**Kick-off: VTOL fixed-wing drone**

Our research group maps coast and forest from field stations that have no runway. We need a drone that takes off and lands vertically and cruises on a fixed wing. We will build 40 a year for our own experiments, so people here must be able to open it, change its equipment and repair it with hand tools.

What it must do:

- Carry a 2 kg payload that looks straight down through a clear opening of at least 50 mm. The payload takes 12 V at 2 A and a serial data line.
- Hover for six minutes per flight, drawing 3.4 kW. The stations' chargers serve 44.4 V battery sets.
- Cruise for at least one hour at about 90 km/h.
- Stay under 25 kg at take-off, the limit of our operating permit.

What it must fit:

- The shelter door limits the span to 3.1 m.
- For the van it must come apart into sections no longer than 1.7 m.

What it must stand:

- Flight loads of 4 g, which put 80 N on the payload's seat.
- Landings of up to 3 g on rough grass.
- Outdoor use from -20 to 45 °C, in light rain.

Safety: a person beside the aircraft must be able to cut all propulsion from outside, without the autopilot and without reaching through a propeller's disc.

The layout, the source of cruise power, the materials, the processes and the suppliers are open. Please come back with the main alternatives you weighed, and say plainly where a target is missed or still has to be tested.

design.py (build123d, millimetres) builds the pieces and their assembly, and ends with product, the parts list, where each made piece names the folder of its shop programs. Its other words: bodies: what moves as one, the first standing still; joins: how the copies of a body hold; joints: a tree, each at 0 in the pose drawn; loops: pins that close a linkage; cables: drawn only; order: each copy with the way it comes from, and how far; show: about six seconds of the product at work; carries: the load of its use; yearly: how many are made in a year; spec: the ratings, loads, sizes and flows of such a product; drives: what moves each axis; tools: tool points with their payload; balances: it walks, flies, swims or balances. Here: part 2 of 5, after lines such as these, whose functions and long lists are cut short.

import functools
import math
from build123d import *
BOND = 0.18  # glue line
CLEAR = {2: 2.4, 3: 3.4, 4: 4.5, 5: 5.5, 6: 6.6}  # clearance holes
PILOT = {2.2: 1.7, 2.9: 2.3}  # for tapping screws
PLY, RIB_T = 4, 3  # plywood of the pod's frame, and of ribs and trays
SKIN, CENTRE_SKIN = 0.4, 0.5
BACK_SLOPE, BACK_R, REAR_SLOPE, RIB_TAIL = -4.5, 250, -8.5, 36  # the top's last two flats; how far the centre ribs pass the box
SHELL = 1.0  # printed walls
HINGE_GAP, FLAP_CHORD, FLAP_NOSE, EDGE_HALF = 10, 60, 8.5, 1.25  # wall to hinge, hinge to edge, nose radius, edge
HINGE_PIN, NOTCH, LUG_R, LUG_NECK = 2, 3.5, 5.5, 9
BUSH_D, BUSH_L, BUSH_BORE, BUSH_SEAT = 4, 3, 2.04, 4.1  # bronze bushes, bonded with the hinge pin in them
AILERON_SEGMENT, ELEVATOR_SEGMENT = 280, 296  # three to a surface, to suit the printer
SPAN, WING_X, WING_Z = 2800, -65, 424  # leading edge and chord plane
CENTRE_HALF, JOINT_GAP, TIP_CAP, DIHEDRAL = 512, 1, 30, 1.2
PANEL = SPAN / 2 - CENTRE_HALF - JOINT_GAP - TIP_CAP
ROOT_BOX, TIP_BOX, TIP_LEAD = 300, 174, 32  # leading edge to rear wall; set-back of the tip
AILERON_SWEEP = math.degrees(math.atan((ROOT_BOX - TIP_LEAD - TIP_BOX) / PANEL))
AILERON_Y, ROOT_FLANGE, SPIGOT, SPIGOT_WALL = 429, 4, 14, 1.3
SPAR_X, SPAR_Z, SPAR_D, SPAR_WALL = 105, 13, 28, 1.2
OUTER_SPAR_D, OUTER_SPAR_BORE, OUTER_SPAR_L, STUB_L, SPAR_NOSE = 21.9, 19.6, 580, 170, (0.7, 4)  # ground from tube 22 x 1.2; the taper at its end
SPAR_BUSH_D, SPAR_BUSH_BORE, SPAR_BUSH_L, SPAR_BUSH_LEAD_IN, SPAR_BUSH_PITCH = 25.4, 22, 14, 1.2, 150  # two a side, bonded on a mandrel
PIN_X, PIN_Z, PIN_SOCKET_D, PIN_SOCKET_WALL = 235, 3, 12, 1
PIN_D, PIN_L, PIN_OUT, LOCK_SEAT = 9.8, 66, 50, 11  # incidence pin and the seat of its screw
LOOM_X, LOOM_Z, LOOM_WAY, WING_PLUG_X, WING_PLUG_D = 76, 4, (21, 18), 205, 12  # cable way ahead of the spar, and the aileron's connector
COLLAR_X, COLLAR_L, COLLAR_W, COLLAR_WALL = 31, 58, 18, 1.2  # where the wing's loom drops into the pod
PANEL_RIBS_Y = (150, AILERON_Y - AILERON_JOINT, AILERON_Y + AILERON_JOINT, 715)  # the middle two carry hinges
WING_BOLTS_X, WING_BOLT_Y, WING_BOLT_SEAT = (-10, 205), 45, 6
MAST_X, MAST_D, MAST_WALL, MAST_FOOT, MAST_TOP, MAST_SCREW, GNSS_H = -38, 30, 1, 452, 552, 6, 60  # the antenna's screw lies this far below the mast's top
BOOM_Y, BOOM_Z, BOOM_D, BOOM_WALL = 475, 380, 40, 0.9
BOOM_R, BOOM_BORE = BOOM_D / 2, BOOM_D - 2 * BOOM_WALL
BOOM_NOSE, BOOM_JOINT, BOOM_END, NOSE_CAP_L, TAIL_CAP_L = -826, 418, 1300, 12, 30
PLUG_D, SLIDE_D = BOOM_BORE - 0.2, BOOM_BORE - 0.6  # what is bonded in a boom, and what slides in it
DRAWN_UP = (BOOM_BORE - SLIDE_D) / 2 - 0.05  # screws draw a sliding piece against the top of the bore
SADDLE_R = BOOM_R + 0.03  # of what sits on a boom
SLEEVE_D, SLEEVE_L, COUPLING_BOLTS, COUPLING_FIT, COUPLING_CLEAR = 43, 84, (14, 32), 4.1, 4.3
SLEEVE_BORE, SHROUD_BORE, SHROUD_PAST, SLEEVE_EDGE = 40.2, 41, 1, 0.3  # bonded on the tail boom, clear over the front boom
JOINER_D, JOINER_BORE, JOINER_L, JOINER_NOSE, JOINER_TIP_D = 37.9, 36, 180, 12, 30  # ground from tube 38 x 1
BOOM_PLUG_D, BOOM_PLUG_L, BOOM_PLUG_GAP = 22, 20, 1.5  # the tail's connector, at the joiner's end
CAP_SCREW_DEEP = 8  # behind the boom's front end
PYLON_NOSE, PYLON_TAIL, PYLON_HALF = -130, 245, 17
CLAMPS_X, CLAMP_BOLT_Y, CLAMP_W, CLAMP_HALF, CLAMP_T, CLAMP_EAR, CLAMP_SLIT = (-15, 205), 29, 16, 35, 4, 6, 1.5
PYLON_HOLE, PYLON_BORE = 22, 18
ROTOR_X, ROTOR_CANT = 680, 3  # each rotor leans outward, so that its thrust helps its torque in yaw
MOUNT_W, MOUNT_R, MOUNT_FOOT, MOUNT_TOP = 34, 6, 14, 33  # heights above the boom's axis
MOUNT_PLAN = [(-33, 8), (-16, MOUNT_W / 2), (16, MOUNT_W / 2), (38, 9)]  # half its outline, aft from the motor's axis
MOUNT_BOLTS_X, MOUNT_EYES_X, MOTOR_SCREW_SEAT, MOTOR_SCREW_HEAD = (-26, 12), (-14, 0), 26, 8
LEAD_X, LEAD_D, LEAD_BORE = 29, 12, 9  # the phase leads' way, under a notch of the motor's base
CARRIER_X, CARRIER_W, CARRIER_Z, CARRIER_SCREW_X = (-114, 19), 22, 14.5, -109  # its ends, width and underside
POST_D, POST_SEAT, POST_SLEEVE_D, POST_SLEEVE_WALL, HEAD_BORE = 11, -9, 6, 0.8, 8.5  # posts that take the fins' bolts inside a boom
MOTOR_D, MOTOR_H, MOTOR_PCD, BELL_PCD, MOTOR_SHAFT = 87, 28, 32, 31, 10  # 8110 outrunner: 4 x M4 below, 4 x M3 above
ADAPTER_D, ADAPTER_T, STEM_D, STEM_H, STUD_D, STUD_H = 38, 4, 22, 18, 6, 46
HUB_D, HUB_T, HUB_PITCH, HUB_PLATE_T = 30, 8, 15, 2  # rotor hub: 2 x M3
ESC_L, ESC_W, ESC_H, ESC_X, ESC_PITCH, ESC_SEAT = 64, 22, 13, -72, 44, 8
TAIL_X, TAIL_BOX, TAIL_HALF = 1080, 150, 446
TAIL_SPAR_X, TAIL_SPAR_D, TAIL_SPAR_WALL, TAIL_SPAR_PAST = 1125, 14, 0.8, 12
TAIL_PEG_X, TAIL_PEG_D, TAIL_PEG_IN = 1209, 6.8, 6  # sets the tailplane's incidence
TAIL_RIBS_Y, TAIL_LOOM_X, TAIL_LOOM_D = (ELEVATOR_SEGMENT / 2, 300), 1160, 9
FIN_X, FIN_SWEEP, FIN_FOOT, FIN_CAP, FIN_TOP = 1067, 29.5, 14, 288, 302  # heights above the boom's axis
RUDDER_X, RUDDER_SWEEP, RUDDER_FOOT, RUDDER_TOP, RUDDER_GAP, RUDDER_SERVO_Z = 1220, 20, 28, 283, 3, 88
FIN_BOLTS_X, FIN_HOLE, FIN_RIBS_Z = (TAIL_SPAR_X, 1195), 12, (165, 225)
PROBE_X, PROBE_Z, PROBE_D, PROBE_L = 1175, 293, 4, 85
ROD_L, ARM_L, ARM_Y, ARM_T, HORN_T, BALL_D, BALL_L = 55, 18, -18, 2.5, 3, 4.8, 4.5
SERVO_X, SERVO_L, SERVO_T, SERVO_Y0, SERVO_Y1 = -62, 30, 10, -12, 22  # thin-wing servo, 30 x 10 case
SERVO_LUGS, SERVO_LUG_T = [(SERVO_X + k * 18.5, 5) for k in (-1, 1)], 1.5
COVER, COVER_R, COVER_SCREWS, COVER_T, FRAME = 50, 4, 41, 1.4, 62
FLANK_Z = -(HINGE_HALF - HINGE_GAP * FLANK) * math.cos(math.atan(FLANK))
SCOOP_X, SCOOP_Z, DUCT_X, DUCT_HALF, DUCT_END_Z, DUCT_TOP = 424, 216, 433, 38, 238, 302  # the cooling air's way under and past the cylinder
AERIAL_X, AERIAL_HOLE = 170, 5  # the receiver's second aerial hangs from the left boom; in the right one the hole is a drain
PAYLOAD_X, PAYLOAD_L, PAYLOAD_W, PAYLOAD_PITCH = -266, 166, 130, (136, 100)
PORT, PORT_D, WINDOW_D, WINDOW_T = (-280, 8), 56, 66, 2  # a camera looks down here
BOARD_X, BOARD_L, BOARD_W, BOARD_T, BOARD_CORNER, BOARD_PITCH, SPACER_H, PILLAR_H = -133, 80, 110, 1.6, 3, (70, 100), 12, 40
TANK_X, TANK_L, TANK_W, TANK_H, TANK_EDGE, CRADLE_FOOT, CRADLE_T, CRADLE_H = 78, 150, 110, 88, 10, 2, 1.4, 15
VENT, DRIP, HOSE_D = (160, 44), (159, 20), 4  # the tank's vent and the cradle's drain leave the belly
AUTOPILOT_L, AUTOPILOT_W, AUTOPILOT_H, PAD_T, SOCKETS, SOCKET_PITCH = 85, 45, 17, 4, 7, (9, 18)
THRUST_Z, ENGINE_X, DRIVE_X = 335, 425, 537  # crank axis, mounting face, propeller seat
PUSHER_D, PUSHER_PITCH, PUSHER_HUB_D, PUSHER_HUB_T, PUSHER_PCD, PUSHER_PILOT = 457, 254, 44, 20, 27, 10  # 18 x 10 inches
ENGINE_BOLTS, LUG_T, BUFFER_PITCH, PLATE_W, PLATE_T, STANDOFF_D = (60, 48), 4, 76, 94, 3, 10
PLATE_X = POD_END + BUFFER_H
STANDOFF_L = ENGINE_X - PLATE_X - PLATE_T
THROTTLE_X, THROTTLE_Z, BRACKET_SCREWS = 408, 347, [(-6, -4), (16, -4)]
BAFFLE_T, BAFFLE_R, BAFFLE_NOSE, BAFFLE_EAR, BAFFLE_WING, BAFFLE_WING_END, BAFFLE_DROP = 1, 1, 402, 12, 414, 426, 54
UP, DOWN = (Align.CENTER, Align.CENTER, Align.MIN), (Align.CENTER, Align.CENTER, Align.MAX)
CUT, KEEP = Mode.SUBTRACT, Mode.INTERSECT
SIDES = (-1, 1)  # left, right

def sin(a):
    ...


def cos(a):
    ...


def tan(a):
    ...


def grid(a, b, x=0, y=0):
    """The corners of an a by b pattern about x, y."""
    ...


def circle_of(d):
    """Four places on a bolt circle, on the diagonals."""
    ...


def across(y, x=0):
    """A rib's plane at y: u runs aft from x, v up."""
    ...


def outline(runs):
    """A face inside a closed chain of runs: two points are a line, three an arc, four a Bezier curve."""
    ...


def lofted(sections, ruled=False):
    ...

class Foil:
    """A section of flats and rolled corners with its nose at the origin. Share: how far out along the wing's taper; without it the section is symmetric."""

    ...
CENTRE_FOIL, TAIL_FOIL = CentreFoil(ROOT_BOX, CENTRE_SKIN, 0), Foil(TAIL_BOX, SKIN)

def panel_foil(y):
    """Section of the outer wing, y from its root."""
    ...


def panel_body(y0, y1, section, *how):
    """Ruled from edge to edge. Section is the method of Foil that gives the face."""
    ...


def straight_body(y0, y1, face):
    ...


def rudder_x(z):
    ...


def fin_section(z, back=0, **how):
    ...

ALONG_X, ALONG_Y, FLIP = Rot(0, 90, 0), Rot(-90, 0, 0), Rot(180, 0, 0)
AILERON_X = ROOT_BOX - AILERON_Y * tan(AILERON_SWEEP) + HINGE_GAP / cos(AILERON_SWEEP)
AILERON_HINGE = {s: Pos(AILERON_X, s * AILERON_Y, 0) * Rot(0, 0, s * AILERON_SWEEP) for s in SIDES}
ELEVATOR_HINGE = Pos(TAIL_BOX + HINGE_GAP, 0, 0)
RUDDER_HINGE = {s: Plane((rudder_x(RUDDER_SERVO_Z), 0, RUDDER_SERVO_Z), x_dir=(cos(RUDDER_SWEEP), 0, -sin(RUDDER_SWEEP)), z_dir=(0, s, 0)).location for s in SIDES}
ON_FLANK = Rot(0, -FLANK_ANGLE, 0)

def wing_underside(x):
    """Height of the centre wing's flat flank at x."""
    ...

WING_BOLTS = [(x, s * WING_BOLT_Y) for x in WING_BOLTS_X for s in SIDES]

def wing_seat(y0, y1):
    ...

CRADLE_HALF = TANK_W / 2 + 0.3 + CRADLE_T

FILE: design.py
def make_tank_cradle():
    """A drip tray that reaches under the tank's nipples, and drains overboard. The strap passes between its feet."""
    def plan(inset):
        with BuildSketch(mode=Mode.PRIVATE) as sketch:
            RectangleRounded(TANK_L + 0.6 + 2 * (CRADLE_T - inset), 2 * (CRADLE_HALF - inset), 15 + CRADLE_T - inset)
            with Locations((TANK_L / 2, 0)):
                RectangleRounded(64 - 2 * inset, 56 - 2 * inset, 8)
        return sketch.sketch
    drain = (DRIP[0] - TANK_X, DRIP[1])
    with BuildPart() as cradle:
        extrude(Pos(0, 0, CRADLE_FOOT) * plan(0), amount=CRADLE_H - CRADLE_FOOT)
        extrude(Pos(0, 0, CRADLE_FOOT + CRADLE_T) * plan(CRADLE_T), amount=CRADLE_H, mode=CUT)
        with Locations(*grid(TANK_L - 60, TANK_W - 12)):
            Box(50, 10, CRADLE_FOOT, align=UP)
        with Locations(drain):
            Cylinder(HOSE_D, CRADLE_FOOT, align=UP)
            Cylinder(HOSE_D / 2 + 0.05, 20, mode=CUT)
    return cradle.part


def make_avionics_tray():
    """Under the hatch, and a roof over the power board."""
    with BuildPart() as tray:
        with BuildSketch():
            RectangleRounded(BOARD_L + 16, BOARD_W + 22, 8)
            with GridLocations(*BOARD_PITCH, 2, 2):
                Circle(CLEAR[3] / 2, mode=CUT)
        extrude(amount=RIB_T)
    return tray.part


def make_payload_plate():
    with BuildPart() as plate:
        with BuildSketch():
            RectangleRounded(PAYLOAD_L, PAYLOAD_W, 10)
            with GridLocations(*PAYLOAD_PITCH, 2, 2):
                Circle(CLEAR[4] / 2, mode=CUT)
            with GridLocations(70, 100, 2, 2):
                SlotOverall(30, 5, mode=CUT)  # for the payload's straps
            with Locations((PORT[0] - PAYLOAD_X, PORT[1])):
                Circle(PORT_D / 2 + 2, mode=CUT)  # for the lens
        extrude(amount=RIB_T)
    return plate.part


def make_damping_pad():
    with BuildPart() as pad:
        with BuildSketch():
            RectangleRounded(AUTOPILOT_L - 5, AUTOPILOT_W - 5, 4)
            RectangleRounded(AUTOPILOT_L - 29, AUTOPILOT_W - 25, 4, mode=CUT)
        extrude(amount=PAD_T)
    return pad.part


def make_power_board():
    with BuildPart() as board:
        with BuildSketch():
            RectangleRounded(BOARD_L, BOARD_W, BOARD_CORNER)
            with GridLocations(*BOARD_PITCH, 2, 2):
                Circle(1.6, mode=CUT)
        extrude(amount=BOARD_T)
    return board.part


def make_engine_plate():
    """Flat, with u across the pod and v up from the crank axis."""
    with BuildPart() as plate:
        with BuildSketch():
            RectangleRounded(PLATE_W, PLATE_W, 9)
            with GridLocations(BUFFER_PITCH, BUFFER_PITCH, 2, 2):
                Circle(CLEAR[6] / 2, mode=CUT)
            with GridLocations(*ENGINE_BOLTS, 2, 2):
                Circle(CLEAR[5] / 2, mode=CUT)
            with Locations(*BRACKET_SCREWS):
                Circle(CLEAR[3] / 2, mode=CUT)
            with Locations((0, 26), (0, -26)):
                RectangleRounded(36, 24, 8, mode=CUT)
        extrude(amount=PLATE_T)
    return plate.part


STANDOFF_THREAD, STANDOFF_HOLE = 15, 20


def make_standoff():
    with BuildPart() as standoff:
        Cylinder(STANDOFF_D / 2, STANDOFF_L, align=UP)
        chamfer(standoff.edges().filter_by(GeomType.CIRCLE), 0.5)
        with BuildSketch(Plane.XZ):
            for z, way in ((0, 1), (STANDOFF_L, -1)):
                Polygon(*[(r, z + way * d) for r, d in ((0, 0), (2.5, 0), (2.5, STANDOFF_THREAD), (2.1, STANDOFF_THREAD), (2.1, STANDOFF_HOLE - 2.1 * tan(31)), (0, STANDOFF_HOLE))][::way], align=None)
        revolve(axis=Axis.Z, mode=CUT)
    return standoff.part


def make_throttle_bracket():
    """In the throttle linkage's frame: a shelf for the servo, screwed to the engine plate."""
    root, lug = PLATE_X + PLATE_T - THROTTLE_X, SERVO_T / 2 - SERVO_LUG_T
    with BuildPart() as bracket:
        with BuildSketch(Plane.XZ.offset(-SERVO_Y1)):
            Polygon((root, -22), (root + 9, -22), (root + 24, -8), (SERVO_X + 23, -8), (SERVO_X + 23, -SERVO_T / 2), (root, -SERVO_T / 2), align=None)
        extrude(amount=SERVO_Y1 - SERVO_Y0)
        with Locations(*[(x, y, -SERVO_T / 2) for x, y in SERVO_LUGS]):
            Cylinder(3.2, lug + SERVO_T / 2, align=UP)
        with Locations(*[(x, y, lug) for x, y in SERVO_LUGS]):
            Hole(PILOT[2.2] / 2, 7)
        with Locations(*[Pos(root, y, z + THRUST_Z - THROTTLE_Z) * ALONG_X for y, z in BRACKET_SCREWS]):
            Cylinder(PILOT[2.9] / 2, 8, align=UP, mode=CUT)
    return bracket.part


BAFFLE_BACK, BAFFLE_FLAT = ENGINE_X + LUG_T + BAFFLE_T, DUCT_HALF - BAFFLE_R - BAFFLE_T
BAFFLE_EAR_Z = THRUST_Z - ENGINE_BOLTS[1] / 2


def make_air_baffle():
    """Hangs on the engine's lower screws. Its roof and wings turn the scoop's air through the cylinder's fins."""
    outer, top = BAFFLE_R + BAFFLE_T, BAFFLE_EAR_Z + BAFFLE_EAR / 2
    with BuildPart() as baffle:
        with BuildSketch(Plane.XZ) as side:
            Polygon((BAFFLE_NOSE, DUCT_TOP - BAFFLE_T), (BAFFLE_BACK, DUCT_TOP - BAFFLE_T), (BAFFLE_BACK, top), (BAFFLE_BACK - BAFFLE_T, top),
                    (BAFFLE_BACK - BAFFLE_T, DUCT_TOP), (BAFFLE_NOSE, DUCT_TOP), align=None)
            for corner, r in (((BAFFLE_BACK, DUCT_TOP - BAFFLE_T), outer), ((BAFFLE_BACK - BAFFLE_T, DUCT_TOP), BAFFLE_R)):
                fillet(side.vertices().sort_by_distance(corner)[0], r)
        extrude(amount=BAFFLE_FLAT, both=True)
        with Locations((BAFFLE_BACK - outer, 0, DUCT_TOP)):
            Box(10, 2 * (BAFFLE_FLAT - BAFFLE_EAR), 60, align=(Align.MIN, Align.CENTER, Align.CENTER), mode=CUT)
        with BuildSketch(Plane.YZ.offset(BAFFLE_WING)):
            with Locations((0, DUCT_TOP - BAFFLE_DROP)):
                RectangleRounded(2 * DUCT_HALF, 2 * BAFFLE_DROP, outer)
                RectangleRounded(2 * (DUCT_HALF - BAFFLE_T), 2 * (BAFFLE_DROP - BAFFLE_T), BAFFLE_R, mode=CUT)
                Rectangle(100, 100, align=(Align.CENTER, Align.MAX), mode=CUT)
        extrude(amount=BAFFLE_WING_END - BAFFLE_WING)
        with Locations(*[Pos(BAFFLE_BACK, s * ENGINE_BOLTS[0] / 2, BAFFLE_EAR_Z) * ALONG_X for s in SIDES]):
            Cylinder(CLEAR[5] / 2, 6, mode=CUT)
    return baffle.part


PUSHER_SCREWS = circle_of(PUSHER_PCD)


def make_pusher_washer():
    with BuildPart() as washer:
        with BuildSketch():
            Circle(PUSHER_HUB_D / 2 - 1)
            Circle(PUSHER_PILOT / 2 + 0.15, mode=CUT)
            with Locations(*PUSHER_SCREWS):
                Circle(CLEAR[5] / 2, mode=CUT)
        extrude(amount=PLATE_T)
    return washer.part


# ================================================================ wing
CLAMP_BOLTS = [(x, k * CLAMP_BOLT_Y) for x in CLAMPS_X for k in SIDES]
CENTRE_SKIN_HOLES = {
    1: [((x - WING_X, y), 12) for x, y in WING_BOLTS] + [((PIN_X, s * BOOM_Y), 7) for s in SIDES] + [((MAST_X - WING_X, 0), 10)],
    -1: [((x - WING_X, y), 6) for x, y in WING_BOLTS] + [((x - WING_X, s * BOOM_Y + y), 6) for x, y in CLAMP_BOLTS for s in SIDES]
        + [((LOOM_X, s * BOOM_Y), PYLON_HOLE) for s in SIDES],
    0: []}
HINGE_SLOT = 5
COLLAR = CENTRE_FOIL.on_skin(-1, COLLAR_X, 0)  # its z points out of the wing


def opening(place, length, width, corner):
    """A face on a skin, where that is cut away."""
    with BuildSketch(Plane(place)) as face:
        RectangleRounded(length, width, corner)
    return face.sketch.face()


def centre_cuts(side):
    holes = [CENTRE_FOIL.on_skin(side, *place) * Face(Wire.make_circle(d / 2)) for place, d in CENTRE_SKIN_HOLES[side]]
    return holes + [opening(COLLAR.location, COLLAR_W, COLLAR_L, 5)] * (side < 0)


def wall_cuts(side, hinge, lugs):
    """Slots in the rear wall's flange for the ribs' lugs, which lie at these places along the hinge; and the servo cover's opening."""
    slots = [opening(hinge * Pos(-HINGE_GAP, y, -side * 4) * ALONG_X, LUG_NECK + 8.6, HINGE_SLOT, 1) for y in lugs]
    return slots * abs(side) + [opening(hinge * ON_FLANK * Pos(SERVO_X, 0, FLANK_Z), COVER + 0.8, COVER + 0.8, COVER_R)] * (side < 0)


def panel_cuts(side):
    return wall_cuts(side, AILERON_HINGE[1], [s * AILERON_SEGMENT / 2 + HINGE_GAP * tan(AILERON_SWEEP) for s in SIDES])


def tailplane_cuts(side):
    return wall_cuts(side, ELEVATOR_HINGE, [s * ELEVATOR_SEGMENT / 2 for s in SIDES])


def pierced(sheet, cuts):
    with BuildPart() as skin:
        add(sheet)
        for face in cuts:
            extrude(face, amount=2, both=True, mode=CUT)
    return skin.part


def make_centre_skin(side):
    """Upper skin (1), lower skin (-1) or leading edge (0)."""
    return pierced(straight_body(-CENTRE_HALF, CENTRE_HALF, CENTRE_FOIL.band(side)), centre_cuts(side))


PANEL_SKIN_Y = (ROOT_FLANGE + BOND, PANEL - BOND)


@functools.cache
def make_outer_skin(side):
    """Of the right wing."""
    return pierced(panel_body(*PANEL_SKIN_Y, Foil.band, side), panel_cuts(side))


def make_loom_collar():
    """Lines the slot in the lower skin. Its flange is bonded on the skin's inside, below z = 0."""
    with BuildPart() as collar:
        with BuildSketch(Plane.XY.offset(-CENTRE_FOIL.lap)):
            RectangleRounded(COLLAR_W + 2, COLLAR_L + 10, 5)
        extrude(amount=-COLLAR_WALL)
        with BuildSketch(Plane.XY.offset(-CENTRE_FOIL.lap)):
            RectangleRounded(COLLAR_W - 0.4, COLLAR_L - 0.4, 4.8)
        extrude(amount=5)
        with BuildSketch():
            RectangleRounded(COLLAR_W - 0.4 - 2 * COLLAR_WALL, COLLAR_L - 0.4 - 2 * COLLAR_WALL, 3.6)
        extrude(amount=10, both=True, mode=CUT)
    return collar.part


def make_tube(d, wall, x0, x1):
    with BuildPart() as tube:
        with BuildSketch(Plane.YZ.offset(x0)):
            Circle(d / 2)
            Circle(d / 2 - wall, mode=CUT)
        extrude(amount=x1 - x0)
    return tube.part


def make_centre_spar():
    return make_tube(SPAR_D, SPAR_WALL, -CENTRE_HALF, CENTRE_HALF)


def make_spar_bush():
    """Along z; the outer spar enters its mouth at z = 0."""
    with BuildPart() as bush:
        Cylinder(SPAR_BUSH_D / 2, SPAR_BUSH_L, align=UP)
        Cylinder(SPAR_BUSH_BORE / 2, SPAR_BUSH_L, align=UP, mode=CUT)
        Cone(SPAR_BUSH_BORE / 2 + SPAR_BUSH_LEAD_IN, SPAR_BUSH_BORE / 2, SPAR_BUSH_LEAD_IN / tan(30), align=UP, mode=CUT)
    return bush.part


BOOM_RIB_HALF = CENTRE_HALF - BOOM_Y


def make_pin_socket():
    """Lines the boom rib where the outer wing's incidence pin slides in."""
    with BuildPart() as socket:
        add(make_tube(PIN_SOCKET_D, PIN_SOCKET_WALL, -BOOM_RIB_HALF, BOOM_RIB_HALF))
        Cylinder(CLEAR[3] / 2, 20, mode=CUT)
    return socket.part


def make_outer_spar():
    """Along z, from the wing's root. It lies level, so the wing's dihedral comes from the heights of the holes in its ribs."""
    r, bore, (taper, nose) = OUTER_SPAR_D / 2, OUTER_SPAR_BORE / 2, SPAR_NOSE
    with BuildPart() as spar:
        with BuildSketch(Plane.XZ):
            Polygon((bore, -STUB_L), (r - taper, -STUB_L), (r, nose - STUB_L), (r, OUTER_SPAR_L), (bore, OUTER_SPAR_L), align=None)
        revolve(axis=Axis.Z)
    return spar.part


PIN_LOCK = round(PIN_OUT - (CENTRE_HALF + JOINT_GAP - BOOM_Y) - (SPAR_Z - PIN_Z) * sin(DIHEDRAL), 1)


def make_incidence_pin():
    """Along z, from its tip. It is bonded with the wing pushed home and the lock screw in its cross hole."""
    with BuildPart() as pin:
        Cylinder(PIN_D / 2, PIN_L, align=UP)
        chamfer(pin.edges().filter_by(GeomType.CIRCLE), 1)
        with Locations(Pos(0, 0, PIN_LOCK) * ALONG_Y):
            Cylinder(1.5, 20, mode=CUT)
    return pin.part


SPAR_SEAT, PIN_SEAT = ((SPAR_X, SPAR_Z), SPAR_D), ((PIN_X, PIN_Z), PIN_SOCKET_D)


def centre_windows():
    """Spar holes, cable ways and lightening holes of the centre wing's ribs."""
    with BuildSketch() as windows:
        for place, d in (((SPAR_X, SPAR_Z), SPAR_D + 0.2), ((PIN_X, PIN_Z), PIN_SOCKET_D + 0.2), ((WING_PLUG_X, LOOM_Z), WING_PLUG_D + 0.2), ((27, 3), 17)):
            with Locations(place):
                Circle(d / 2)
        with Locations((LOOM_X, LOOM_Z + 2)):
            RectangleRounded(*LOOM_WAY, 4)
        with Locations((160, 7)):
            SlotOverall(64, 24, rotation=-2)
    return windows.sketch


def make_centre_rib():
    with BuildPart() as rib:
        with BuildSketch():
            add(CENTRE_FOIL.inside())
            add(centre_windows(), mode=CUT)
            with Locations((ROOT_BOX - 24, 1)):
                SlotOverall(50, 9, mode=CUT)
        extrude(amount=RIB_T)
    return rib.part


def rib_block(half, webs, web_t, sleeves, bosses, boss_d):
    """Printed webs, spar sleeves and bolt bosses that fill the centre wing's section."""
    with BuildPart() as block:
        for y in webs:
            with BuildSketch(across(y)):
                with Locations((0, 5)):
                    Rectangle(ROOT_BOX + RIB_TAIL + 1, 60, align=(Align.MIN, Align.CENTER))
                add(centre_windows(), mode=CUT)
            extrude(amount=web_t / 2, both=True)
        with BuildSketch(across(0)):
            for place, d in sleeves:
                with Locations(place):
                    Circle(d / 2 + 1.8)
                    Circle(d / 2 + 0.1, mode=CUT)
        extrude(amount=half, both=True)
        with Locations(*[(x - WING_X, y, 5) for x, y in bosses]):
            Cylinder(boss_d / 2, 60)
        add(straight_body(-60, 60, CENTRE_FOIL.inside()), mode=KEEP)
    return block.part


def make_pod_rib():
    with BuildPart() as rib:
        add(rib_block(10, [0], 6, [SPAR_SEAT], [(x, 0) for x in WING_BOLTS_X], 17))
        with Locations(*[(x - WING_X, 0, WING_BOLT_SEAT) for x in WING_BOLTS_X]):
            Cylinder(CLEAR[5] / 2, 60, mode=CUT)
            Cylinder(5.4, 40, align=UP, mode=CUT)
    return rib.part


def clamp_insert_z(x):
    return wing_underside(x) + 3


def make_boom_rib():
    with BuildPart() as rib:
        add(rib_block(BOOM_RIB_HALF, [s * (BOOM_RIB_HALF - RIB_T / 2) for s in SIDES], RIB_T, [SPAR_SEAT, PIN_SEAT], CLAMP_BOLTS, 15))
        with Locations((PIN_X, 0, PIN_Z + 6.5)):
            Cylinder(4.5, LOCK_SEAT - PIN_Z - 6.5 + 0.5, align=UP)
        with Locations((PIN_X, 0, LOCK_SEAT)):
            Cylinder(3.1, 10, align=UP, mode=CUT)
            Cylinder(CLEAR[3] / 2, 30, align=DOWN, mode=CUT)
        with Locations(*[(x - WING_X, y, 6) for x, y in CLAMP_BOLTS]):
            Cylinder(3, 30, align=DOWN, mode=CUT)
    return rib.part


def panel_windows(y):
    lead = TIP_LEAD * y / PANEL
    with BuildSketch() as windows:
        with Locations((SPAR_X, SPAR_Z - y * tan(DIHEDRAL) if y < OUTER_SPAR_L else 4)):
            Circle(OUTER_SPAR_D / 2 + 0.1)
        x0, x1 = SPAR_X + 24, lead + panel_foil(y).box - 30
        with Locations(((x0 + x1) / 2, 2)):
            SlotOverall(x1 - x0, 13)
        with Locations(((lead + SPAR_X) / 2 - 2, 3)):
            SlotOverall(SPAR_X - lead - 44, 15)
    return windows.sketch


def hinge_lug(x, sweep=0):
    """Its bush's hole is wider where the pin crosses it aslant."""
    with BuildSketch() as lug:
        with Locations((x, 0)):
            Circle(LUG_R)
            Rectangle(HINGE_GAP + 4, LUG_NECK, align=(Align.MAX, Align.CENTER))
            Circle(round(BUSH_SEAT + RIB_T * tan(sweep), 1) / 2, mode=CUT)
    return lug.sketch


def make_outer_rib(y):
    """Flat; cut to the section at its outboard face."""
    out = y + RIB_T / 2
    with BuildPart() as rib:
        with BuildSketch():
            with Locations((TIP_LEAD * out / PANEL, 0)):
                add(panel_foil(out).inside())
            add(panel_windows(y), mode=CUT)
            if y in PANEL_RIBS_Y[1:3]:
                add(hinge_lug(AILERON_X + (AILERON_Y - y) * tan(AILERON_SWEEP), AILERON_SWEEP))
        extrude(amount=RIB_T)
    return rib.part


def flap_room(hinge, length):
    """What a control surface needs behind its wall."""
    return hinge * Solid.make_box(120, length + 3, 60, Plane((0.4 - HINGE_GAP, -length / 2 - 1.5, -30)))


AILERON_L = 3 * AILERON_SEGMENT
AILERON_PIN = (-AILERON_L / 2 - 8, AILERON_L / 2 + 26)
PIN_IN_PANEL = Pos(PIN_X, 0, PIN_Z) * Rot(-DIHEDRAL, 0, 0) * Pos(0, -PIN_OUT, 0) * ALONG_Y
SPAR_IN_PANEL = Pos(SPAR_X, 0, SPAR_Z) * Rot(-DIHEDRAL, 0, 0) * ALONG_Y
PLUG_IN_PANEL = Pos(WING_PLUG_X, 0, LOOM_Z) * Rot(-DIHEDRAL, 0, 0) * ALONG_Y


@functools.cache
def make_root_rib():
    """Closes the right wing's root, and bears the aileron's hinge pin."""
    with BuildPart() as tail:
        add(panel_body(1, 24, Foil.whole))
        add(flap_room(AILERON_HINGE[1], AILERON_L), mode=CUT)
        with Locations(AILERON_HINGE[1] * Pos(0.6 - HINGE_GAP, 0, 0)):
            Box(500, 1000, 80, align=(Align.MAX, Align.CENTER, Align.CENTER), mode=CUT)
    with BuildPart() as rib:
        add(panel_body(0, ROOT_FLANGE, Foil.whole))
        add(tail.part & Solid.make_box(200, 30, 40, Plane((ROOT_BOX - 30, ROOT_FLANGE, -20))))
        add(panel_body(ROOT_FLANGE, ROOT_FLANGE + SPIGOT, Foil.inside))
        add(panel_body(1.6, ROOT_FLANGE + SPIGOT + 1, Foil.inside, SPIGOT_WALL), mode=CUT)
        with BuildSketch(across(1)):
            with Locations((SPAR_X, SPAR_Z)):
                Circle(OUTER_SPAR_D / 2 + 3)
            with Locations((PIN_X, PIN_Z)):
                Circle(PIN_D / 2 + 3)
            with Locations((WING_PLUG_X, LOOM_Z)):
                Circle(WING_PLUG_D / 2 + 1.5)
        extrude(amount=-(ROOT_FLANGE + SPIGOT - 1))
        with Locations(SPAR_IN_PANEL):
            Cylinder(OUTER_SPAR_D / 2 + 0.1, 60, mode=CUT)
        with Locations(PIN_IN_PANEL):
            Cylinder(PIN_D / 2 + 0.1, PIN_L + 5, align=UP, mode=CUT)
        with Locations(PLUG_IN_PANEL):
            Cylinder(WING_PLUG_D / 2 + 0.1, 60, mode=CUT)
        with Locations(AILERON_HINGE[1] * ALONG_Y):
            Cylinder(HINGE_PIN / 2 + 0.1, 1000, mode=CUT)
    return rib.part


@functools.cache
def make_wing_tip():
    foil = panel_foil(PANEL)
    chord = TIP_BOX + HINGE_GAP + FLAP_CHORD
    rows = [(0, 0, 0, 1), (12, 1, 1, 0.95), (22, 4, 3, 0.75), (28, 10, 7, 0.45), (TIP_CAP, 18, 12, 0.25)]  # out, nose back, edge forward, fatness

    def rounded(rows, face):
        return lofted([across(PANEL + out, TIP_LEAD + back) * face(1 - (back + cut) / chord, fat) for out, back, cut, fat in rows])
    with BuildPart() as tail:
        add(panel_body(PANEL - 24, PANEL, Foil.whole))
        add(flap_room(AILERON_HINGE[1], AILERON_L), mode=CUT)
        with Locations(AILERON_HINGE[1] * Pos(0.6 - HINGE_GAP, 0, 0)):
            Box(500, 1000, 80, align=(Align.MAX, Align.CENTER, Align.CENTER), mode=CUT)
    with BuildPart() as tip:
        add(rounded(rows, lambda long, fat: foil.whole(long=long, fat=fat)))
        add(tail.part)
        add(panel_body(PANEL - SPIGOT, PANEL, Foil.inside))
        add(panel_body(PANEL - SPIGOT - 1, PANEL + 2, Foil.inside, SPIGOT_WALL), mode=CUT)
        add(rounded([(1.5, 0.2, 0, 0.98), *rows[1:3]], lambda long, fat: foil.inside(SPIGOT_WALL + 0.1, long=long, fat=fat)), mode=CUT)
        with Locations(AILERON_HINGE[1] * ALONG_Y):
            Cylinder(HINGE_PIN / 2 + 0.1, 1000, mode=CUT)
    return tip.part


# ================================================================ control surfaces and their servos
def flap_profile(inset=0):
    """Round about the hinge, straight to the trailing edge."""
    r, half = FLAP_NOSE - inset, max(EDGE_HALF - inset, 0.6)
    end = FLAP_CHORD * (r - half) / (FLAP_NOSE - EDGE_HALF)
    a = 90 - math.degrees(math.asin((FLAP_NOSE - EDGE_HALF) / FLAP_CHORD))
    top, low = (r * cos(a), r * sin(a)), (r * cos(a), -r * sin(a))
    return outline([[top, (-r, 0), low], [low, (end, -half)], [(end, -half), (end, half)], [(end, half), top]])


FLAP_BORES = ((0, HINGE_PIN + 0.3), (15, 8), (28, 5))  # for the hinge pin, and to shake the powder out


def horn():
    """Bears the pushrod's ball below the hinge, and goes on as a rib inside the surface."""
    ball = (ON_FLANK * Pos(0, 0, -ARM_L)).position
    with BuildPart() as part:
        with BuildSketch(across(ARM_Y + HORN_T)):
            add(flap_profile(SHELL / 2))
            Polygon((ball.X - 3.5, -6), (ball.X - 3.5, ball.Z), (ball.X + 2.5, ball.Z - 2.4), (24, -4.6), align=None)
            with Locations((ball.X, ball.Z)):
                Circle(3.6)
                Circle(1.1, mode=CUT)
            for x, d in FLAP_BORES:
                with Locations((x, 0)):
                    Circle(d / 2, mode=CUT)
        extrude(amount=HORN_T)
    return part.part


def flap_cells(y0, y1, count):
    """The rooms inside a control surface, with thin ribs between and powder holes through all."""
    pitch = (y1 - y0 + SHELL) / count
    with BuildPart() as cells:
        for k in range(count):
            extrude(across(y0 + k * pitch) * flap_profile(SHELL - 0.1), amount=pitch - SHELL, dir=(0, 1, 0))
        for x, d in FLAP_BORES:
            with Locations(Pos(x, (y0 + y1) / 2, 0) * ALONG_Y):
                Cylinder(d / 2, y1 - y0 + 80)
    return cells.part


def make_flap_segment(length, with_horn=False):
    """A third of an aileron or of the elevator, hinged about y."""
    with BuildPart() as segment:
        extrude(across(0) * flap_profile(), amount=length / 2, both=True)
        add(flap_cells(NOTCH + BUSH_L - length / 2, length / 2 - NOTCH - BUSH_L, 3), mode=CUT)
        with Locations(*[(LUG_R + 1.5, s * length / 2, 0) for s in SIDES]):
            Box(20, 2 * NOTCH, 20, align=(Align.MAX, Align.CENTER, Align.CENTER), mode=CUT)
        with Locations(*[Pos(0, s * (length / 2 - NOTCH), 0) * ALONG_Y for s in SIDES]):
            Cylinder(BUSH_SEAT / 2, 2 * BUSH_L + 1, mode=CUT)
        if with_horn:
            add(horn())
    return segment.part


def make_hinge_pin(length):
    with BuildPart() as pin:
        Cylinder(HINGE_PIN / 2, length, align=UP)
    return pin.part


COVER_HOLES = grid(COVER_SCREWS, COVER_SCREWS, SERVO_X)


def servo_window():
    with BuildSketch() as window:
        with Locations((SERVO_X, 0)):
            RectangleRounded(COVER - 4, COVER - 4, 2)
        with Locations(*COVER_HOLES):
            Circle(3.4, mode=CUT)
        for x, y in COVER_HOLES:
            with Locations((x + math.copysign(2, x - SERVO_X), y + math.copysign(2, y))):
                Rectangle(4, 4, mode=CUT)
    return window.sketch.faces().sort_by(SortBy.AREA)[-1]


def make_servo_frame():
    """Bonded inside the skin; the cover lies in its rebate, and is screwed to its corners."""
    with BuildPart() as frame:
        with BuildSketch(Plane.XY.offset(FLANK_Z + SKIN + BOND)):
            with Locations((SERVO_X, 0)):
                RectangleRounded(FRAME, FRAME, 6)
            add(servo_window(), mode=CUT)
        extrude(amount=2.2)
        with BuildSketch(Plane.XY.offset(FLANK_Z)):
            with Locations((SERVO_X, 0)):
                RectangleRounded(COVER + 0.6, COVER + 0.6, COVER_R)
        extrude(amount=COVER_T, mode=CUT)
        with Locations(*[(x, y, FLANK_Z + COVER_T) for x, y in COVER_HOLES]):
            Cylinder(3, 6.5, align=UP)
            Cylinder(PILOT[2.2] / 2, 20, mode=CUT)
    return frame.part


def make_servo_cover():
    """Flush with the skin; the servo is screwed to its two posts."""
    lug = SERVO_T / 2 - SERVO_LUG_T
    with BuildPart() as cover:
        with BuildSketch(Plane.XY.offset(FLANK_Z)):
            with Locations((SERVO_X, 0)):
                RectangleRounded(COVER, COVER, COVER_R)
            with Locations(*COVER_HOLES):
                Circle(CLEAR[2] / 2, mode=CUT)
            with Locations((-ROD_L, ARM_Y + ARM_T / 2)):
                SlotOverall(20, ARM_T + 1.6, mode=CUT)
        extrude(amount=COVER_T)
        with Locations(*[(SERVO_X, y, FLANK_Z + 0.5) for y in (-6, 16)]):
            Box(SERVO_L - 4, 3, -SERVO_T / 2 - FLANK_Z - 0.5, align=UP)
        with Locations(*[(x, y, FLANK_Z + 0.5) for x, y in SERVO_LUGS]):
            Cylinder(3.2, lug - FLANK_Z - 0.5, align=UP)
        with Locations(*[(x, y, lug) for x, y in SERVO_LUGS]):
            Hole(PILOT[2.2] / 2, 7)
    return cover.part


# ================================================================ booms
LOOM_DROP_X = WING_X + LOOM_X
CAP_SCREW_X = BOOM_NOSE + CAP_SCREW_DEEP
BOOM_PLUG_X = BOOM_JOINT + JOINER_L / 2 + JOINER_NOSE + BOOM_PLUG_GAP
HOLDER_SCREW_X = BOOM_PLUG_X + BOOM_PLUG_L + 6
BOLT_HOLES = ((CLEAR[4], 0), (HEAD_BORE, 180))  # diameter, and the angle round the boom from its top
DRIVE_HOLES = [(x, d, a) for x in MOUNT_BOLTS_X for d, a in BOLT_HOLES] + [(LEAD_X, LEAD_D, 0), (CARRIER_SCREW_X, CLEAR[3], 0)]  # aft of the motor's axis
TAIL_WAYS = [(TAIL_SPAR_X, TAIL_SPAR_D + 0.2), (TAIL_LOOM_X, TAIL_LOOM_D)]
TAIL_SIDE_HOLES = [TAIL_WAYS[0], (TAIL_LOOM_X, FIN_HOLE), (TAIL_PEG_X, TAIL_PEG_D + 0.4)]


def on_boom(holes, x0=0, turn=0):
    """Places on a boom's outside, each with its hole's diameter."""
    return [(Pos(x0 + x, 0, 0) * Rot(a + turn, 0, 0) * Pos(0, 0, BOOM_R), d) for x, d, a in holes]


def front_boom_holes(side):
    own = [(CAP_SCREW_X, CLEAR[3], 0), (LOOM_DROP_X, PYLON_HOLE, 0), (AERIAL_X, AERIAL_HOLE, 180)]
    return on_boom(own) + on_boom(DRIVE_HOLES, -ROTOR_X, -side * ROTOR_CANT)


def tail_boom_holes(side):
    own = [(x, d, a) for x in FIN_BOLTS_X for d, a in BOLT_HOLES] + [(TAIL_LOOM_X, FIN_HOLE, 0), (HOLDER_SCREW_X, CLEAR[3], 0)]
    return on_boom(own + [(x, d, side * 90) for x, d in TAIL_SIDE_HOLES]) + on_boom(DRIVE_HOLES, ROTOR_X, -side * ROTOR_CANT)


def make_front_boom(side):
    with BuildPart() as boom:
        add(make_tube(BOOM_D, BOOM_WALL, BOOM_NOSE, BOOM_JOINT))
        for place, d in front_boom_holes(side):
            with Locations(place):
                Cylinder(d / 2, BOOM_R, mode=CUT)
    return boom.part


def make_tail_boom(side):
    with BuildPart() as boom:
        add(make_tube(BOOM_D, BOOM_WALL, BOOM_JOINT, BOOM_END))
        for place, d in tail_boom_holes(side):
            with Locations(place):
                Cylinder(d / 2, BOOM_R, mode=CUT)
        with Locations(*[Pos(BOOM_JOINT + x, 0, 0) * ALONG_Y for x in COUPLING_BOLTS]):
            Cylinder(COUPLING_FIT / 2, 60, mode=CUT)
    return boom.part


def make_boom_joiner():
    with BuildPart() as joiner:
        add(make_tube(JOINER_D, (JOINER_D - JOINER_BORE) / 2, -JOINER_L / 2, JOINER_L / 2))
        with Locations(*[Pos(x, 0, 0) * ALONG_Y for x in COUPLING_BOLTS]):
            Cylinder(COUPLING_CLEAR / 2, 60, mode=CUT)
    return joiner.part

def make_joiner_core():
    """Its posts keep the coupling's bolts from crushing the tubes; its tapered nose leads the tail boom on, and holds the tail's socket."""
    r, end, hub = JOINER_BORE / 2 - 0.15, JOINER_L / 2 + 0.1, BOOM_PLUG_D / 2 + 0.1
    start, tip = COUPLING_BOLTS[0] - 8, JOINER_L / 2 + JOINER_NOSE
    with BuildPart() as core:
        with BuildSketch():
            Polygon((start, r - SHELL), (end - 4, r - SHELL), (end - 4, hub), (tip, hub), (tip, JOINER_TIP_D / 2), (end + 1, JOINER_D / 2), (end, JOINER_D / 2), (end, r), (start, r), align=None)
        revolve(axis=Axis.X)
        with BuildPart():
            with Locations(*[Pos(x, 0, 0) * ALONG_Y for x in COUPLING_BOLTS]):
                Cylinder(4.5, 2 * r)
            with Locations(ALONG_X):
                Cylinder(r - SHELL / 2, JOINER_L, mode=KEEP)
        with Locations(*[Pos(x, 0, 0) * ALONG_Y for x in COUPLING_BOLTS]):
            Cylinder(CLEAR[4] / 2, 60, mode=CUT)
    return core.part


def make_coupling_sleeve():
    """Bonded on the tail boom, which it doubles under the bolts; its front half shrouds the joint."""
    with BuildPart() as sleeve:
        add(make_tube(SLEEVE_D, (SLEEVE_D - SLEEVE_BORE) / 2, -SLEEVE_L / 2, SLEEVE_L / 2))
        with Locations(Pos(SHROUD_PAST, 0, 0) * ALONG_X):
            Cylinder(SHROUD_BORE / 2, SLEEVE_L, align=DOWN, mode=CUT)
        chamfer(sleeve.edges().filter_by(GeomType.CIRCLE).filter_by(lambda edge: abs(edge.center().X) > SLEEVE_L / 4), SLEEVE_EDGE)
        with Locations(*[Pos(x, 0, 0) * ALONG_Y for x in COUPLING_BOLTS]):
            Cylinder(COUPLING_CLEAR / 2, 60, mode=CUT)
    return sleeve.part


def make_boom_cap():
    """Along z, with its shoulder on z = 0 and its screw toward x. It comes off to unplug and draw the motor controller."""
    with BuildPart() as cap:
        Cylinder(BOOM_R, NOSE_CAP_L, align=UP)
        fillet(cap.faces().sort_by(Axis.Z)[-1].edges(), NOSE_CAP_L - 1)
        with Locations((DRAWN_UP, 0)):
            Cylinder(SLIDE_D / 2, SPIGOT, align=DOWN)
        chamfer(cap.faces().sort_by(Axis.Z)[0].edges(), 0.5)
        with Locations((0, 0, 5)):
            Cylinder(SLIDE_D / 2 - 1.8, 30, align=DOWN, mode=CUT)
        with BuildPart():
            with Locations(Pos(PLUG_D / 2, 0, -CAP_SCREW_DEEP) * ALONG_X):
                Cylinder(3.5, 11, align=DOWN)  # boss
            Cylinder(PLUG_D / 2 - 0.8, 40, mode=KEEP)
        with Locations(Pos(PLUG_D / 2, 0, -CAP_SCREW_DEEP) * ALONG_X):
            Cylinder(PILOT[2.9] / 2, 30, mode=CUT)
    return cap.part


def post(x):
    """Takes a bolt's head inside a boom."""
    with BuildPart() as part:
        with Locations((x, 0, 0)):
            Cylinder(POST_D / 2, BOOM_D)
        with Locations(Pos(x, 0, 0) * ALONG_X):
            Cylinder(PLUG_D / 2 - 0.8, 40, mode=KEEP)
    return part.part


def post_bore(x):
    with BuildPart() as bore:
        with Locations((x, 0, POST_SEAT)):
            Cylinder(POST_SLEEVE_D / 2 + 0.15, 40, align=UP)
            Cylinder(HEAD_BORE / 2, 20, align=DOWN)
    return bore.part


POST_SLEEVE_L = round(math.sqrt((BOOM_BORE / 2) ** 2 - (POST_SLEEVE_D / 2) ** 2) - POST_SEAT - 0.03, 1)


def make_post_sleeve():
    """Takes a fin bolt's clamping force from its washer to the boom's wall, past the nylon."""
    return make_ring(POST_SLEEVE_D - 2 * POST_SLEEVE_WALL, POST_SLEEVE_D, POST_SLEEVE_L)


ESC_SCREWS_X = [ESC_X + k * ESC_PITCH / 2 for k in SIDES]
CARRIER_R, CARRIER_TAPPED = BOOM_BORE / 2 - 0.03, [CARRIER_SCREW_X, *ESC_SCREWS_X]


def make_controller_carrier():
    """Lies in thermal paste against the top of a boom's bore. It takes the heads of the mount's bolts, and leads the controller's heat into the tube."""
    x0, x1 = CARRIER_X
    with BuildPart() as carrier:
        with BuildSketch(Plane.YZ.offset(x0)):
            Circle(CARRIER_R)
            with Locations((0, CARRIER_Z)):
                Rectangle(CARRIER_W, BOOM_R, align=(Align.CENTER, Align.MIN), mode=KEEP)
        extrude(amount=x1 - x0)
        for places, d in ((MOUNT_BOLTS_X, CLEAR[4]), (CARRIER_TAPPED, 3)):
            with Locations(*[(x, 0, BOOM_R) for x in places]):
                Cylinder(d / 2, BOOM_R, mode=CUT)
    return carrier.part


def make_plug_holder():
    """Holds the tail's plug in the boom, on one screw; z is along the boom, and the screw lies toward -x."""
    screw = Pos(-PLUG_D / 2, 0, HOLDER_SCREW_X - BOOM_PLUG_X) * Rot(0, -90, 0)
    with BuildPart() as holder:
        with Locations((-DRAWN_UP, 0, 0.5)):
            Cylinder(SLIDE_D / 2, BOOM_PLUG_L + 11, align=UP)
        chamfer(holder.edges().filter_by(GeomType.CIRCLE), 0.4)
        with Locations((-DRAWN_UP, 0, 2.5)):
            Cylinder(SLIDE_D / 2 - 1.4, 40, align=UP, mode=CUT)
        with Locations((0, 0, 1)):
            Cylinder(BOOM_PLUG_D / 2 + 1.6, BOOM_PLUG_L - 5, align=UP)
        with BuildPart():
            with Locations(screw):
                Cylinder(3.5, 10, align=DOWN)
            Cylinder(PLUG_D / 2 - 0.8, 80, mode=KEEP)
        Cylinder(BOOM_PLUG_D / 2 + 0.1, 2 * BOOM_PLUG_L, mode=CUT)
        with Locations(screw):
            Cylinder(PILOT[2.9] / 2, 24, mode=CUT)
    return holder.part


MOTOR_SCREWS = circle_of(MOTOR_PCD)


def mount_plan():
    with BuildSketch() as plan:
        Polygon(*[(x, -y) for x, y in MOUNT_PLAN], *MOUNT_PLAN[::-1], align=None)
        fillet(plan.vertices(), MOUNT_R)
    return plan.sketch


def make_motor_mount():
    """A saddle on the boom, whose axis is x."""
    with BuildPart() as mount:
        extrude(Pos(0, 0, MOUNT_FOOT) * mount_plan(), amount=MOUNT_TOP - MOUNT_FOOT)
        Cylinder(SADDLE_R, 100, rotation=(0, 90, 0), mode=CUT)
        with Locations(*[(x, 0) for x in (*MOUNT_EYES_X, LEAD_X)]):
            Cylinder(LEAD_D / 2, 100, mode=CUT)
        with Locations(*[(x, y, MOTOR_SCREW_SEAT) for x, y in MOTOR_SCREWS]):
            Cylinder(MOTOR_SCREW_HEAD / 2, 30, align=DOWN, mode=CUT)
            Cylinder(CLEAR[4] / 2, 30, mode=CUT)
        with Locations(*[(x, 0) for x in MOUNT_BOLTS_X]):
            Cylinder(2, 100, mode=CUT)
    return mount.part


BELL_SCREWS = circle_of(BELL_PCD)
HUB_SCREWS = [(0, k * HUB_PITCH / 2) for k in SIDES]
HUB_THREAD, ADAPTER_RECESS, ADAPTER_LEAD_IN = 9, 3, 0.4
ADAPTER_BORE, ADAPTER_STUD = MOTOR_SHAFT + 0.04, STUD_D - 0.04


def make_rotor_adapter():
    with BuildPart() as adapter:
        with BuildSketch(Plane.XZ):
            bore, stud = ADAPTER_BORE / 2, ADAPTER_STUD / 2
            Polygon((0, ADAPTER_RECESS), (bore, ADAPTER_RECESS), (bore, ADAPTER_LEAD_IN), (bore + ADAPTER_LEAD_IN, 0), (ADAPTER_D / 2, 0), (ADAPTER_D / 2, ADAPTER_T),
                    (STEM_D / 2, ADAPTER_T), (STEM_D / 2, STEM_H), (stud, STEM_H), (stud, STUD_H - 1), (stud - 1, STUD_H), (0, STUD_H), align=None)
        revolve(axis=Axis.Z)
        with Locations(*BELL_SCREWS):
            Cylinder(CLEAR[3] / 2, 3 * ADAPTER_T, mode=CUT)
        with Locations(*[(x, y, STEM_H) for x, y in HUB_SCREWS]):
            Cylinder(1.5, HUB_THREAD, align=DOWN, mode=CUT)
            Cylinder(1.25, HUB_THREAD + 2, align=DOWN, mode=CUT)
    return adapter.part


def make_hub_plate():
    with BuildPart() as plate:
        with BuildSketch():
            Circle(HUB_D / 2 - 2)
            Circle(STUD_D / 2 + 0.15, mode=CUT)
            with Locations(*HUB_SCREWS):
                Circle(CLEAR[3] / 2, mode=CUT)
        extrude(amount=HUB_PLATE_T)
    return plate.part


def make_pylon():
    """Between boom and wing, on the boom's axis. Its spigot locates the boom and leads the cables into it."""
    rows = [(PYLON_NOSE, 6, 22), (-110, 12, 33), (-90, 15, 41), (-70, PYLON_HALF, 46), (WING_X + 20, PYLON_HALF, 48)]  # x, half width, top

    def section(x, half, top):
        with BuildSketch(Plane.YZ.offset(x), mode=Mode.PRIVATE) as face:
            with Locations((0, top)):
                RectangleRounded(2 * half, top + 10, 0.8 * half, align=(Align.CENTER, Align.MAX))
        return face.sketch
    with BuildPart() as pylon:
        loft([section(*row) for row in rows])
        with BuildSketch(Plane.XY.offset(CLAMP_SLIT)) as plan:
            Polygon((rows[-1][0], -PYLON_HALF), (CLAMPS_X[1], -PYLON_HALF), (PYLON_TAIL, -7), (PYLON_TAIL, 7), (CLAMPS_X[1], PYLON_HALF), (rows[-1][0], PYLON_HALF), align=None)
            fillet(plan.vertices().group_by(Axis.X)[-1], 6)
        extrude(amount=WING_Z - BOOM_Z - 3)
        with Locations((0, 0, 14)):
            Box(600, 80, 40, align=DOWN, mode=CUT)
        with BuildSketch(Plane.XY.offset(CLAMP_SLIT)):
            with Locations(*[(x, 0) for x in CLAMPS_X]):
                RectangleRounded(CLAMP_W, 2 * CLAMP_HALF, 6)
        extrude(amount=WING_Z - BOOM_Z - 3)
        Cylinder(SADDLE_R, 600, rotation=(0, 90, 0), mode=CUT)
        middle = (LOOM_DROP_X + CLAMPS_X[1]) / 2
        with BuildSketch():
            for a, b in ((WING_X + 4, CLAMPS_X[0] - 10), (LOOM_DROP_X + 13, middle - 1), (middle + 1, CLAMPS_X[1] - 10)):
                with Locations(((a + b) / 2, 0)):
                    RectangleRounded(b - a, 2 * PYLON_HALF - 4, 4)
            Polygon((CLAMPS_X[1] + 10, -12), (PYLON_TAIL - 5, -5), (PYLON_TAIL - 5, 5), (CLAMPS_X[1] + 10, 12), align=None)
        extrude(amount=50, mode=CUT)  # lightening
        loft([section(x, half - 2, top - 2) for x, half, top in rows[1:3]] + [section(WING_X - 3, PYLON_HALF - 2, rows[3][2] - 2)], ruled=True, mode=CUT)
        add([Pos(0, 0, -BOOM_Z) * body for body in wing_seat(-60, 60)], mode=CUT)
        with Locations((WING_X - 1, 0, WING_Z - BOOM_Z - 1)):
            Box(60, 80, 30, align=(Align.MIN, Align.CENTER, Align.MIN), mode=CUT)
        with Locations((LOOM_DROP_X, 0, 15)):
            Cylinder(PYLON_HOLE / 2 - 0.15, wing_underside(LOOM_DROP_X) - BOOM_Z - 13, align=UP)
            Cylinder(PYLON_BORE / 2, 60, mode=CUT)
        with Locations(*CLAMP_BOLTS):
            Cylinder(CLEAR[5] / 2, 100, mode=CUT)
    return pylon.part


def clamp_profile():
    with BuildSketch() as profile:
        Circle(BOOM_R + CLAMP_T)
        with Locations((0, -CLAMP_SLIT)):
            Rectangle(2 * CLAMP_HALF, CLAMP_EAR, align=(Align.CENTER, Align.MAX))
            Rectangle(80, 40, align=(Align.CENTER, Align.MIN), mode=CUT)
        fillet(profile.vertices().filter_by(lambda v: v.Y < -CLAMP_EAR and abs(v.X) < CLAMP_HALF - 1), 2.5)
        Circle(BOOM_R, mode=CUT)
    return profile.sketch


def make_boom_clamp():
    """Half a collar under the boom. Its axis is z, and the boom lies toward +y."""
    with BuildPart() as clamp:
        extrude(clamp_profile(), amount=CLAMP_W / 2, both=True)
        with Locations(*[Pos(k * CLAMP_BOLT_Y, 0, 0) * ALONG_Y for k in SIDES]):
            Cylinder(CLEAR[5] / 2, 40, mode=CUT)
    return clamp.part


# ================================================================ tail
TAIL_SKIN_Y = (BOND - TAIL_HALF, TAIL_HALF - BOND)


def make_tailplane_skin(side):
    return pierced(straight_body(*TAIL_SKIN_Y, TAIL_FOIL.band(side)), tailplane_cuts(side))


def make_tailplane_rib(with_lug):
    with BuildPart() as rib:
        with BuildSketch():
            add(TAIL_FOIL.inside())
            with Locations((TAIL_SPAR_X - TAIL_X, 0)):
                Circle(TAIL_SPAR_D / 2 + 0.1, mode=CUT)
            with Locations((96, 0)):
                SlotOverall(64, 9, mode=CUT)
            if with_lug:
                add(hinge_lug(TAIL_BOX + HINGE_GAP))
        extrude(amount=RIB_T)
    return rib.part


def make_tailplane_end():
    """Closes the tailplane's right end, and its peg enters the boom; turned over, it closes the left."""
    with BuildPart() as end:
        add(straight_body(TAIL_HALF, BOOM_Y - 10, TAIL_FOIL.whole()))
        add(straight_body(TAIL_HALF - SPIGOT, TAIL_HALF, TAIL_FOIL.inside()))
        add(straight_body(TAIL_HALF - SPIGOT - 1, TAIL_HALF + 6.5, TAIL_FOIL.inside(SPIGOT_WALL)), mode=CUT)
        with Locations(Pos(0, BOOM_Y, 0) * ALONG_X):
            Cylinder(BOOM_R + 0.5, 600, mode=CUT)
        with Locations(Pos(TAIL_SPAR_X - TAIL_X, TAIL_HALF - SPIGOT, 0) * ALONG_Y):
            Cylinder(TAIL_SPAR_D / 2 + 2.6, SPIGOT + 7.5, align=UP)
        with Locations(Pos(TAIL_PEG_X - TAIL_X, TAIL_HALF, 0) * ALONG_Y):
            Cylinder(TAIL_PEG_D / 2 + 4, 7, align=UP)
            Cylinder(TAIL_PEG_D / 2, BOOM_Y - BOOM_R + TAIL_PEG_IN - TAIL_HALF, align=UP)  # peg
        chamfer(end.faces().filter_by(Plane.XZ).filter_by_position(Axis.Y, BOOM_Y - BOOM_R + TAIL_PEG_IN - 0.1, BOOM_Y - BOOM_R + TAIL_PEG_IN + 0.1).edges(), 0.8)
        with Locations(Pos(TAIL_LOOM_X - TAIL_X, TAIL_HALF + 7, 0) * ALONG_Y):
            Cylinder(FIN_HOLE / 2 - 0.4, BOOM_Y - BOOM_R + TAIL_PEG_IN - TAIL_HALF - 7, align=UP)  # bush for the servo's lead
        for x, d in TAIL_WAYS + [(TAIL_X + TAIL_BOX + HINGE_GAP, HINGE_PIN + 0.2)]:
            with Locations(Pos(x - TAIL_X, TAIL_HALF, 0) * ALONG_Y):
                Cylinder(d / 2, 80, mode=CUT)
    return end.part


def make_tailplane_spar():
    with BuildPart() as spar:
        add(make_tube(TAIL_SPAR_D, TAIL_SPAR_WALL, -BOOM_Y - TAIL_SPAR_PAST, BOOM_Y + TAIL_SPAR_PAST))
        with Locations(*[(s * BOOM_Y, 0) for s in SIDES]):
            Cylinder(POST_SLEEVE_D / 2 + 0.1, 20, mode=CUT)
    return spar.part


def make_tail_plug():
    """Closes a boom's end; inside, it takes the tailplane's spar and the fin's bolts."""
    with BuildPart() as plug:
        with BuildSketch():
            with BuildLine():
                Polyline((BOOM_END, BOOM_R), (BOOM_END, PLUG_D / 2), (TAIL_SPAR_X - 14, PLUG_D / 2), (TAIL_SPAR_X - 15, PLUG_D / 2 - 0.5), (TAIL_SPAR_X - 15, PLUG_D / 2 - 1.3), (BOOM_END + 2, PLUG_D / 2 - 1.3))
                Bezier((BOOM_END + 2, PLUG_D / 2 - 1.3), (BOOM_END + 14, PLUG_D / 2 - 1.3), (BOOM_END + TAIL_CAP_L - 3, 9), (BOOM_END + TAIL_CAP_L - 2, 2))
                Line((BOOM_END + TAIL_CAP_L - 2, 2), (BOOM_END + TAIL_CAP_L, 2))
                Bezier((BOOM_END + TAIL_CAP_L, 2), (BOOM_END + TAIL_CAP_L - 1, 10), (BOOM_END + 15, BOOM_R), (BOOM_END, BOOM_R))
            make_face()
        revolve(axis=Axis.X)
        with BuildPart(mode=Mode.PRIVATE) as socket:
            with Locations(Pos(TAIL_SPAR_X, 0, 0) * ALONG_Y):
                Cylinder(TAIL_SPAR_D / 2 + 1.6, BOOM_D)
            with Locations(Pos(TAIL_SPAR_X, 0, 0) * ALONG_X):
                Cylinder(PLUG_D / 2 - 0.7, 40, mode=KEEP)
        add(socket.part)
        for x in FIN_BOLTS_X:
            add(post(x))
            add(post_bore(x), mode=CUT)
        for x, d in TAIL_SIDE_HOLES:
            with Locations(Pos(x, 0, 0) * ALONG_Y):
                Cylinder(d / 2, 60, mode=CUT)
        with Locations((TAIL_LOOM_X, 0, 0)):
            Cylinder(FIN_HOLE / 2 + 0.1, 30, align=UP, mode=CUT)
        with Locations(Pos((FIN_BOLTS_X[1] + BOOM_END) / 2, 0, 0) * ALONG_Y):
            Box(64, 22, 60, mode=CUT)  # lightening
    return plug.part


RUDDER_PIN = (RUDDER_FOOT - 7, FIN_TOP - 4)  # heights of its ends
RUDDER_ENDS = [Pos(rudder_x(z), 0, z) * Rot(0, RUDDER_SWEEP + turn, 0) for z, turn in ((RUDDER_FOOT - 1.5, 180), (RUDDER_TOP + 1.5, 0))]  # z points out of the rudder
FIN_INSERT_Z = BOOM_R + 0.4


@functools.cache
def make_fin():
    """The right fin, on its boom's axis; the servo cover is on the inboard side."""
    hinge = RUDDER_HINGE[1]
    levels = (BOOM_R + 4, *FIN_RIBS_Z, FIN_CAP - 2)
    with BuildPart() as cove:
        with Locations(hinge * Pos(0.5 - HINGE_GAP, 0, 0)):
            Box(200, 800, 60, align=(Align.MIN, Align.CENTER, Align.CENTER))
        with Locations((RUDDER_X, 0, RUDDER_FOOT - RUDDER_GAP)):
            Box(600, 80, RUDDER_TOP - RUDDER_FOOT + 2 * RUDDER_GAP, align=UP, mode=KEEP)
    with BuildPart() as fin:
        loft([fin_section(z, tail=True) for z in (FIN_FOOT, FIN_CAP)], ruled=True)
        loft([fin_section(z, back, tail=True, fat=fat) for z, back, fat in ((FIN_CAP, 0, 1), (FIN_CAP + 7, 2, 0.95), (FIN_TOP - 2, 10, 0.7), (FIN_TOP, 24, 0.35))])
        add(cove.part, mode=CUT)
        for a, b in zip(levels, levels[1:]):
            loft([fin_section(z, inset=SHELL + 0.1) for z in (a + SHELL, b)], ruled=True, mode=CUT)
        with Locations(*[(x, 0, BOOM_R) for x in FIN_BOLTS_X]):
            Cylinder(5.5, 16, align=UP)
        with Locations(hinge * ON_FLANK * Pos(SERVO_X, 0, FLANK_Z + 0.6)):
            Box(FRAME - 4, FRAME - 4, 2.4, align=UP)  # seat of the servo cover
        with Locations(*[hinge * ON_FLANK * Pos(x, y, FLANK_Z + 1) for x, y in COVER_HOLES]):
            Cylinder(3, 7, align=UP)
            Cylinder(PILOT[2.2] / 2, 7.5, align=UP, mode=CUT)
        with BuildSketch(Plane(hinge * ON_FLANK * Pos(SERVO_X, 0, FLANK_Z + COVER_T))):
            RectangleRounded(COVER + 0.6, COVER + 0.6, COVER_R)
        extrude(amount=-3, mode=CUT)
        extrude(hinge * ON_FLANK * Pos(0, 0, FLANK_Z) * servo_window(), amount=4, both=True, mode=CUT)
        with Locations(Pos(RUDDER_X, 0, 0) * ALONG_X):
            Cylinder(SADDLE_R, 500, mode=CUT)
        with Locations((TAIL_LOOM_X, 0, BOOM_R - 7)):
            Cylinder(FIN_HOLE / 2 - 0.15, 10, align=UP)
            Cylinder(TAIL_LOOM_D / 2, 14, align=UP, mode=CUT)
        with Locations(*[(x, 0, FIN_INSERT_Z + 12) for x in FIN_BOLTS_X]):
            Cylinder(2.5, 20, align=DOWN, mode=CUT)
        with Locations(hinge * Pos(-50, RUDDER_SERVO_Z - PROBE_Z + 3, 0) * ALONG_Y):
            Cylinder(3, 150, align=UP, mode=CUT)  # way for the probe's lead and the powder
        with Locations(Pos(PROBE_X, 0, PROBE_Z) * ALONG_X):
            Cylinder(PROBE_D / 2 + 0.1, PROBE_L + 8, align=UP, mode=CUT)
        with Locations(Pos(rudder_x(RUDDER_PIN[0]), 0, RUDDER_PIN[0]) * Rot(0, RUDDER_SWEEP, 0)):
            Cylinder(HINGE_PIN / 2 + 0.1, 400, align=UP, mode=CUT)
    return fin.part


def make_rudder(side):
    hinge = RUDDER_HINGE[side]
    low, high = sorted(side * (RUDDER_SERVO_Z - z) / cos(RUDDER_SWEEP) for z in (RUDDER_FOOT + 22, RUDDER_TOP - 6))
    with BuildPart() as rudder:
        extrude(hinge * (across(0) * flap_profile()), amount=260, both=True)
        add(hinge * flap_cells(low, high, 3), mode=CUT)
        with Locations((RUDDER_X, 0, RUDDER_FOOT)):
            Box(600, 80, RUDDER_TOP - RUDDER_FOOT, align=UP, mode=KEEP)
        with Locations(*RUDDER_ENDS):
            Cylinder(3.4, BUSH_L + 2, align=DOWN)  # thrust bosses
            Cylinder(HINGE_PIN / 2 + 0.15, 60, mode=CUT)
            Cylinder(BUSH_SEAT / 2, BUSH_L, align=DOWN, mode=CUT)
        add(hinge * horn())
    return rudder.part


def make_mast():
    with BuildPart() as mast:
        Cylinder(MAST_D / 2, MAST_TOP - MAST_FOOT, align=UP)
        Cylinder(MAST_D / 2 - MAST_WALL, MAST_TOP - MAST_FOOT, align=UP, mode=CUT)
        with Locations(Pos(0, 0, MAST_TOP - MAST_FOOT - MAST_SCREW) * ALONG_X):
            Cylinder(CLEAR[3] / 2, MAST_D, align=UP, mode=CUT)
    return mast.part


# ================================================================ standard parts
def hex_socket(size, top, depth):
    with BuildPart() as socket:
        with BuildSketch(Plane.XY.offset(top)):
            RegularPolygon(size / 2, 6, major_radius=False)
        extrude(amount=-depth)
    return socket.part


@functools.cache
def make_cap_screw(d, length):  # ISO 4762
    head, key = {2: (3.8, 1.5), 3: (5.5, 2.5), 4: (7, 3), 5: (8.5, 4)}[d]
    with BuildPart() as screw:
        Cylinder(head / 2, d, align=UP)
        Cylinder(d / 2, length, align=DOWN)
        chamfer(screw.edges().group_by(Axis.Z)[0] + screw.edges().group_by(Axis.Z)[-1], 0.1 * d)
        add(hex_socket(key, d, 0.55 * d), mode=CUT)
    return screw.part
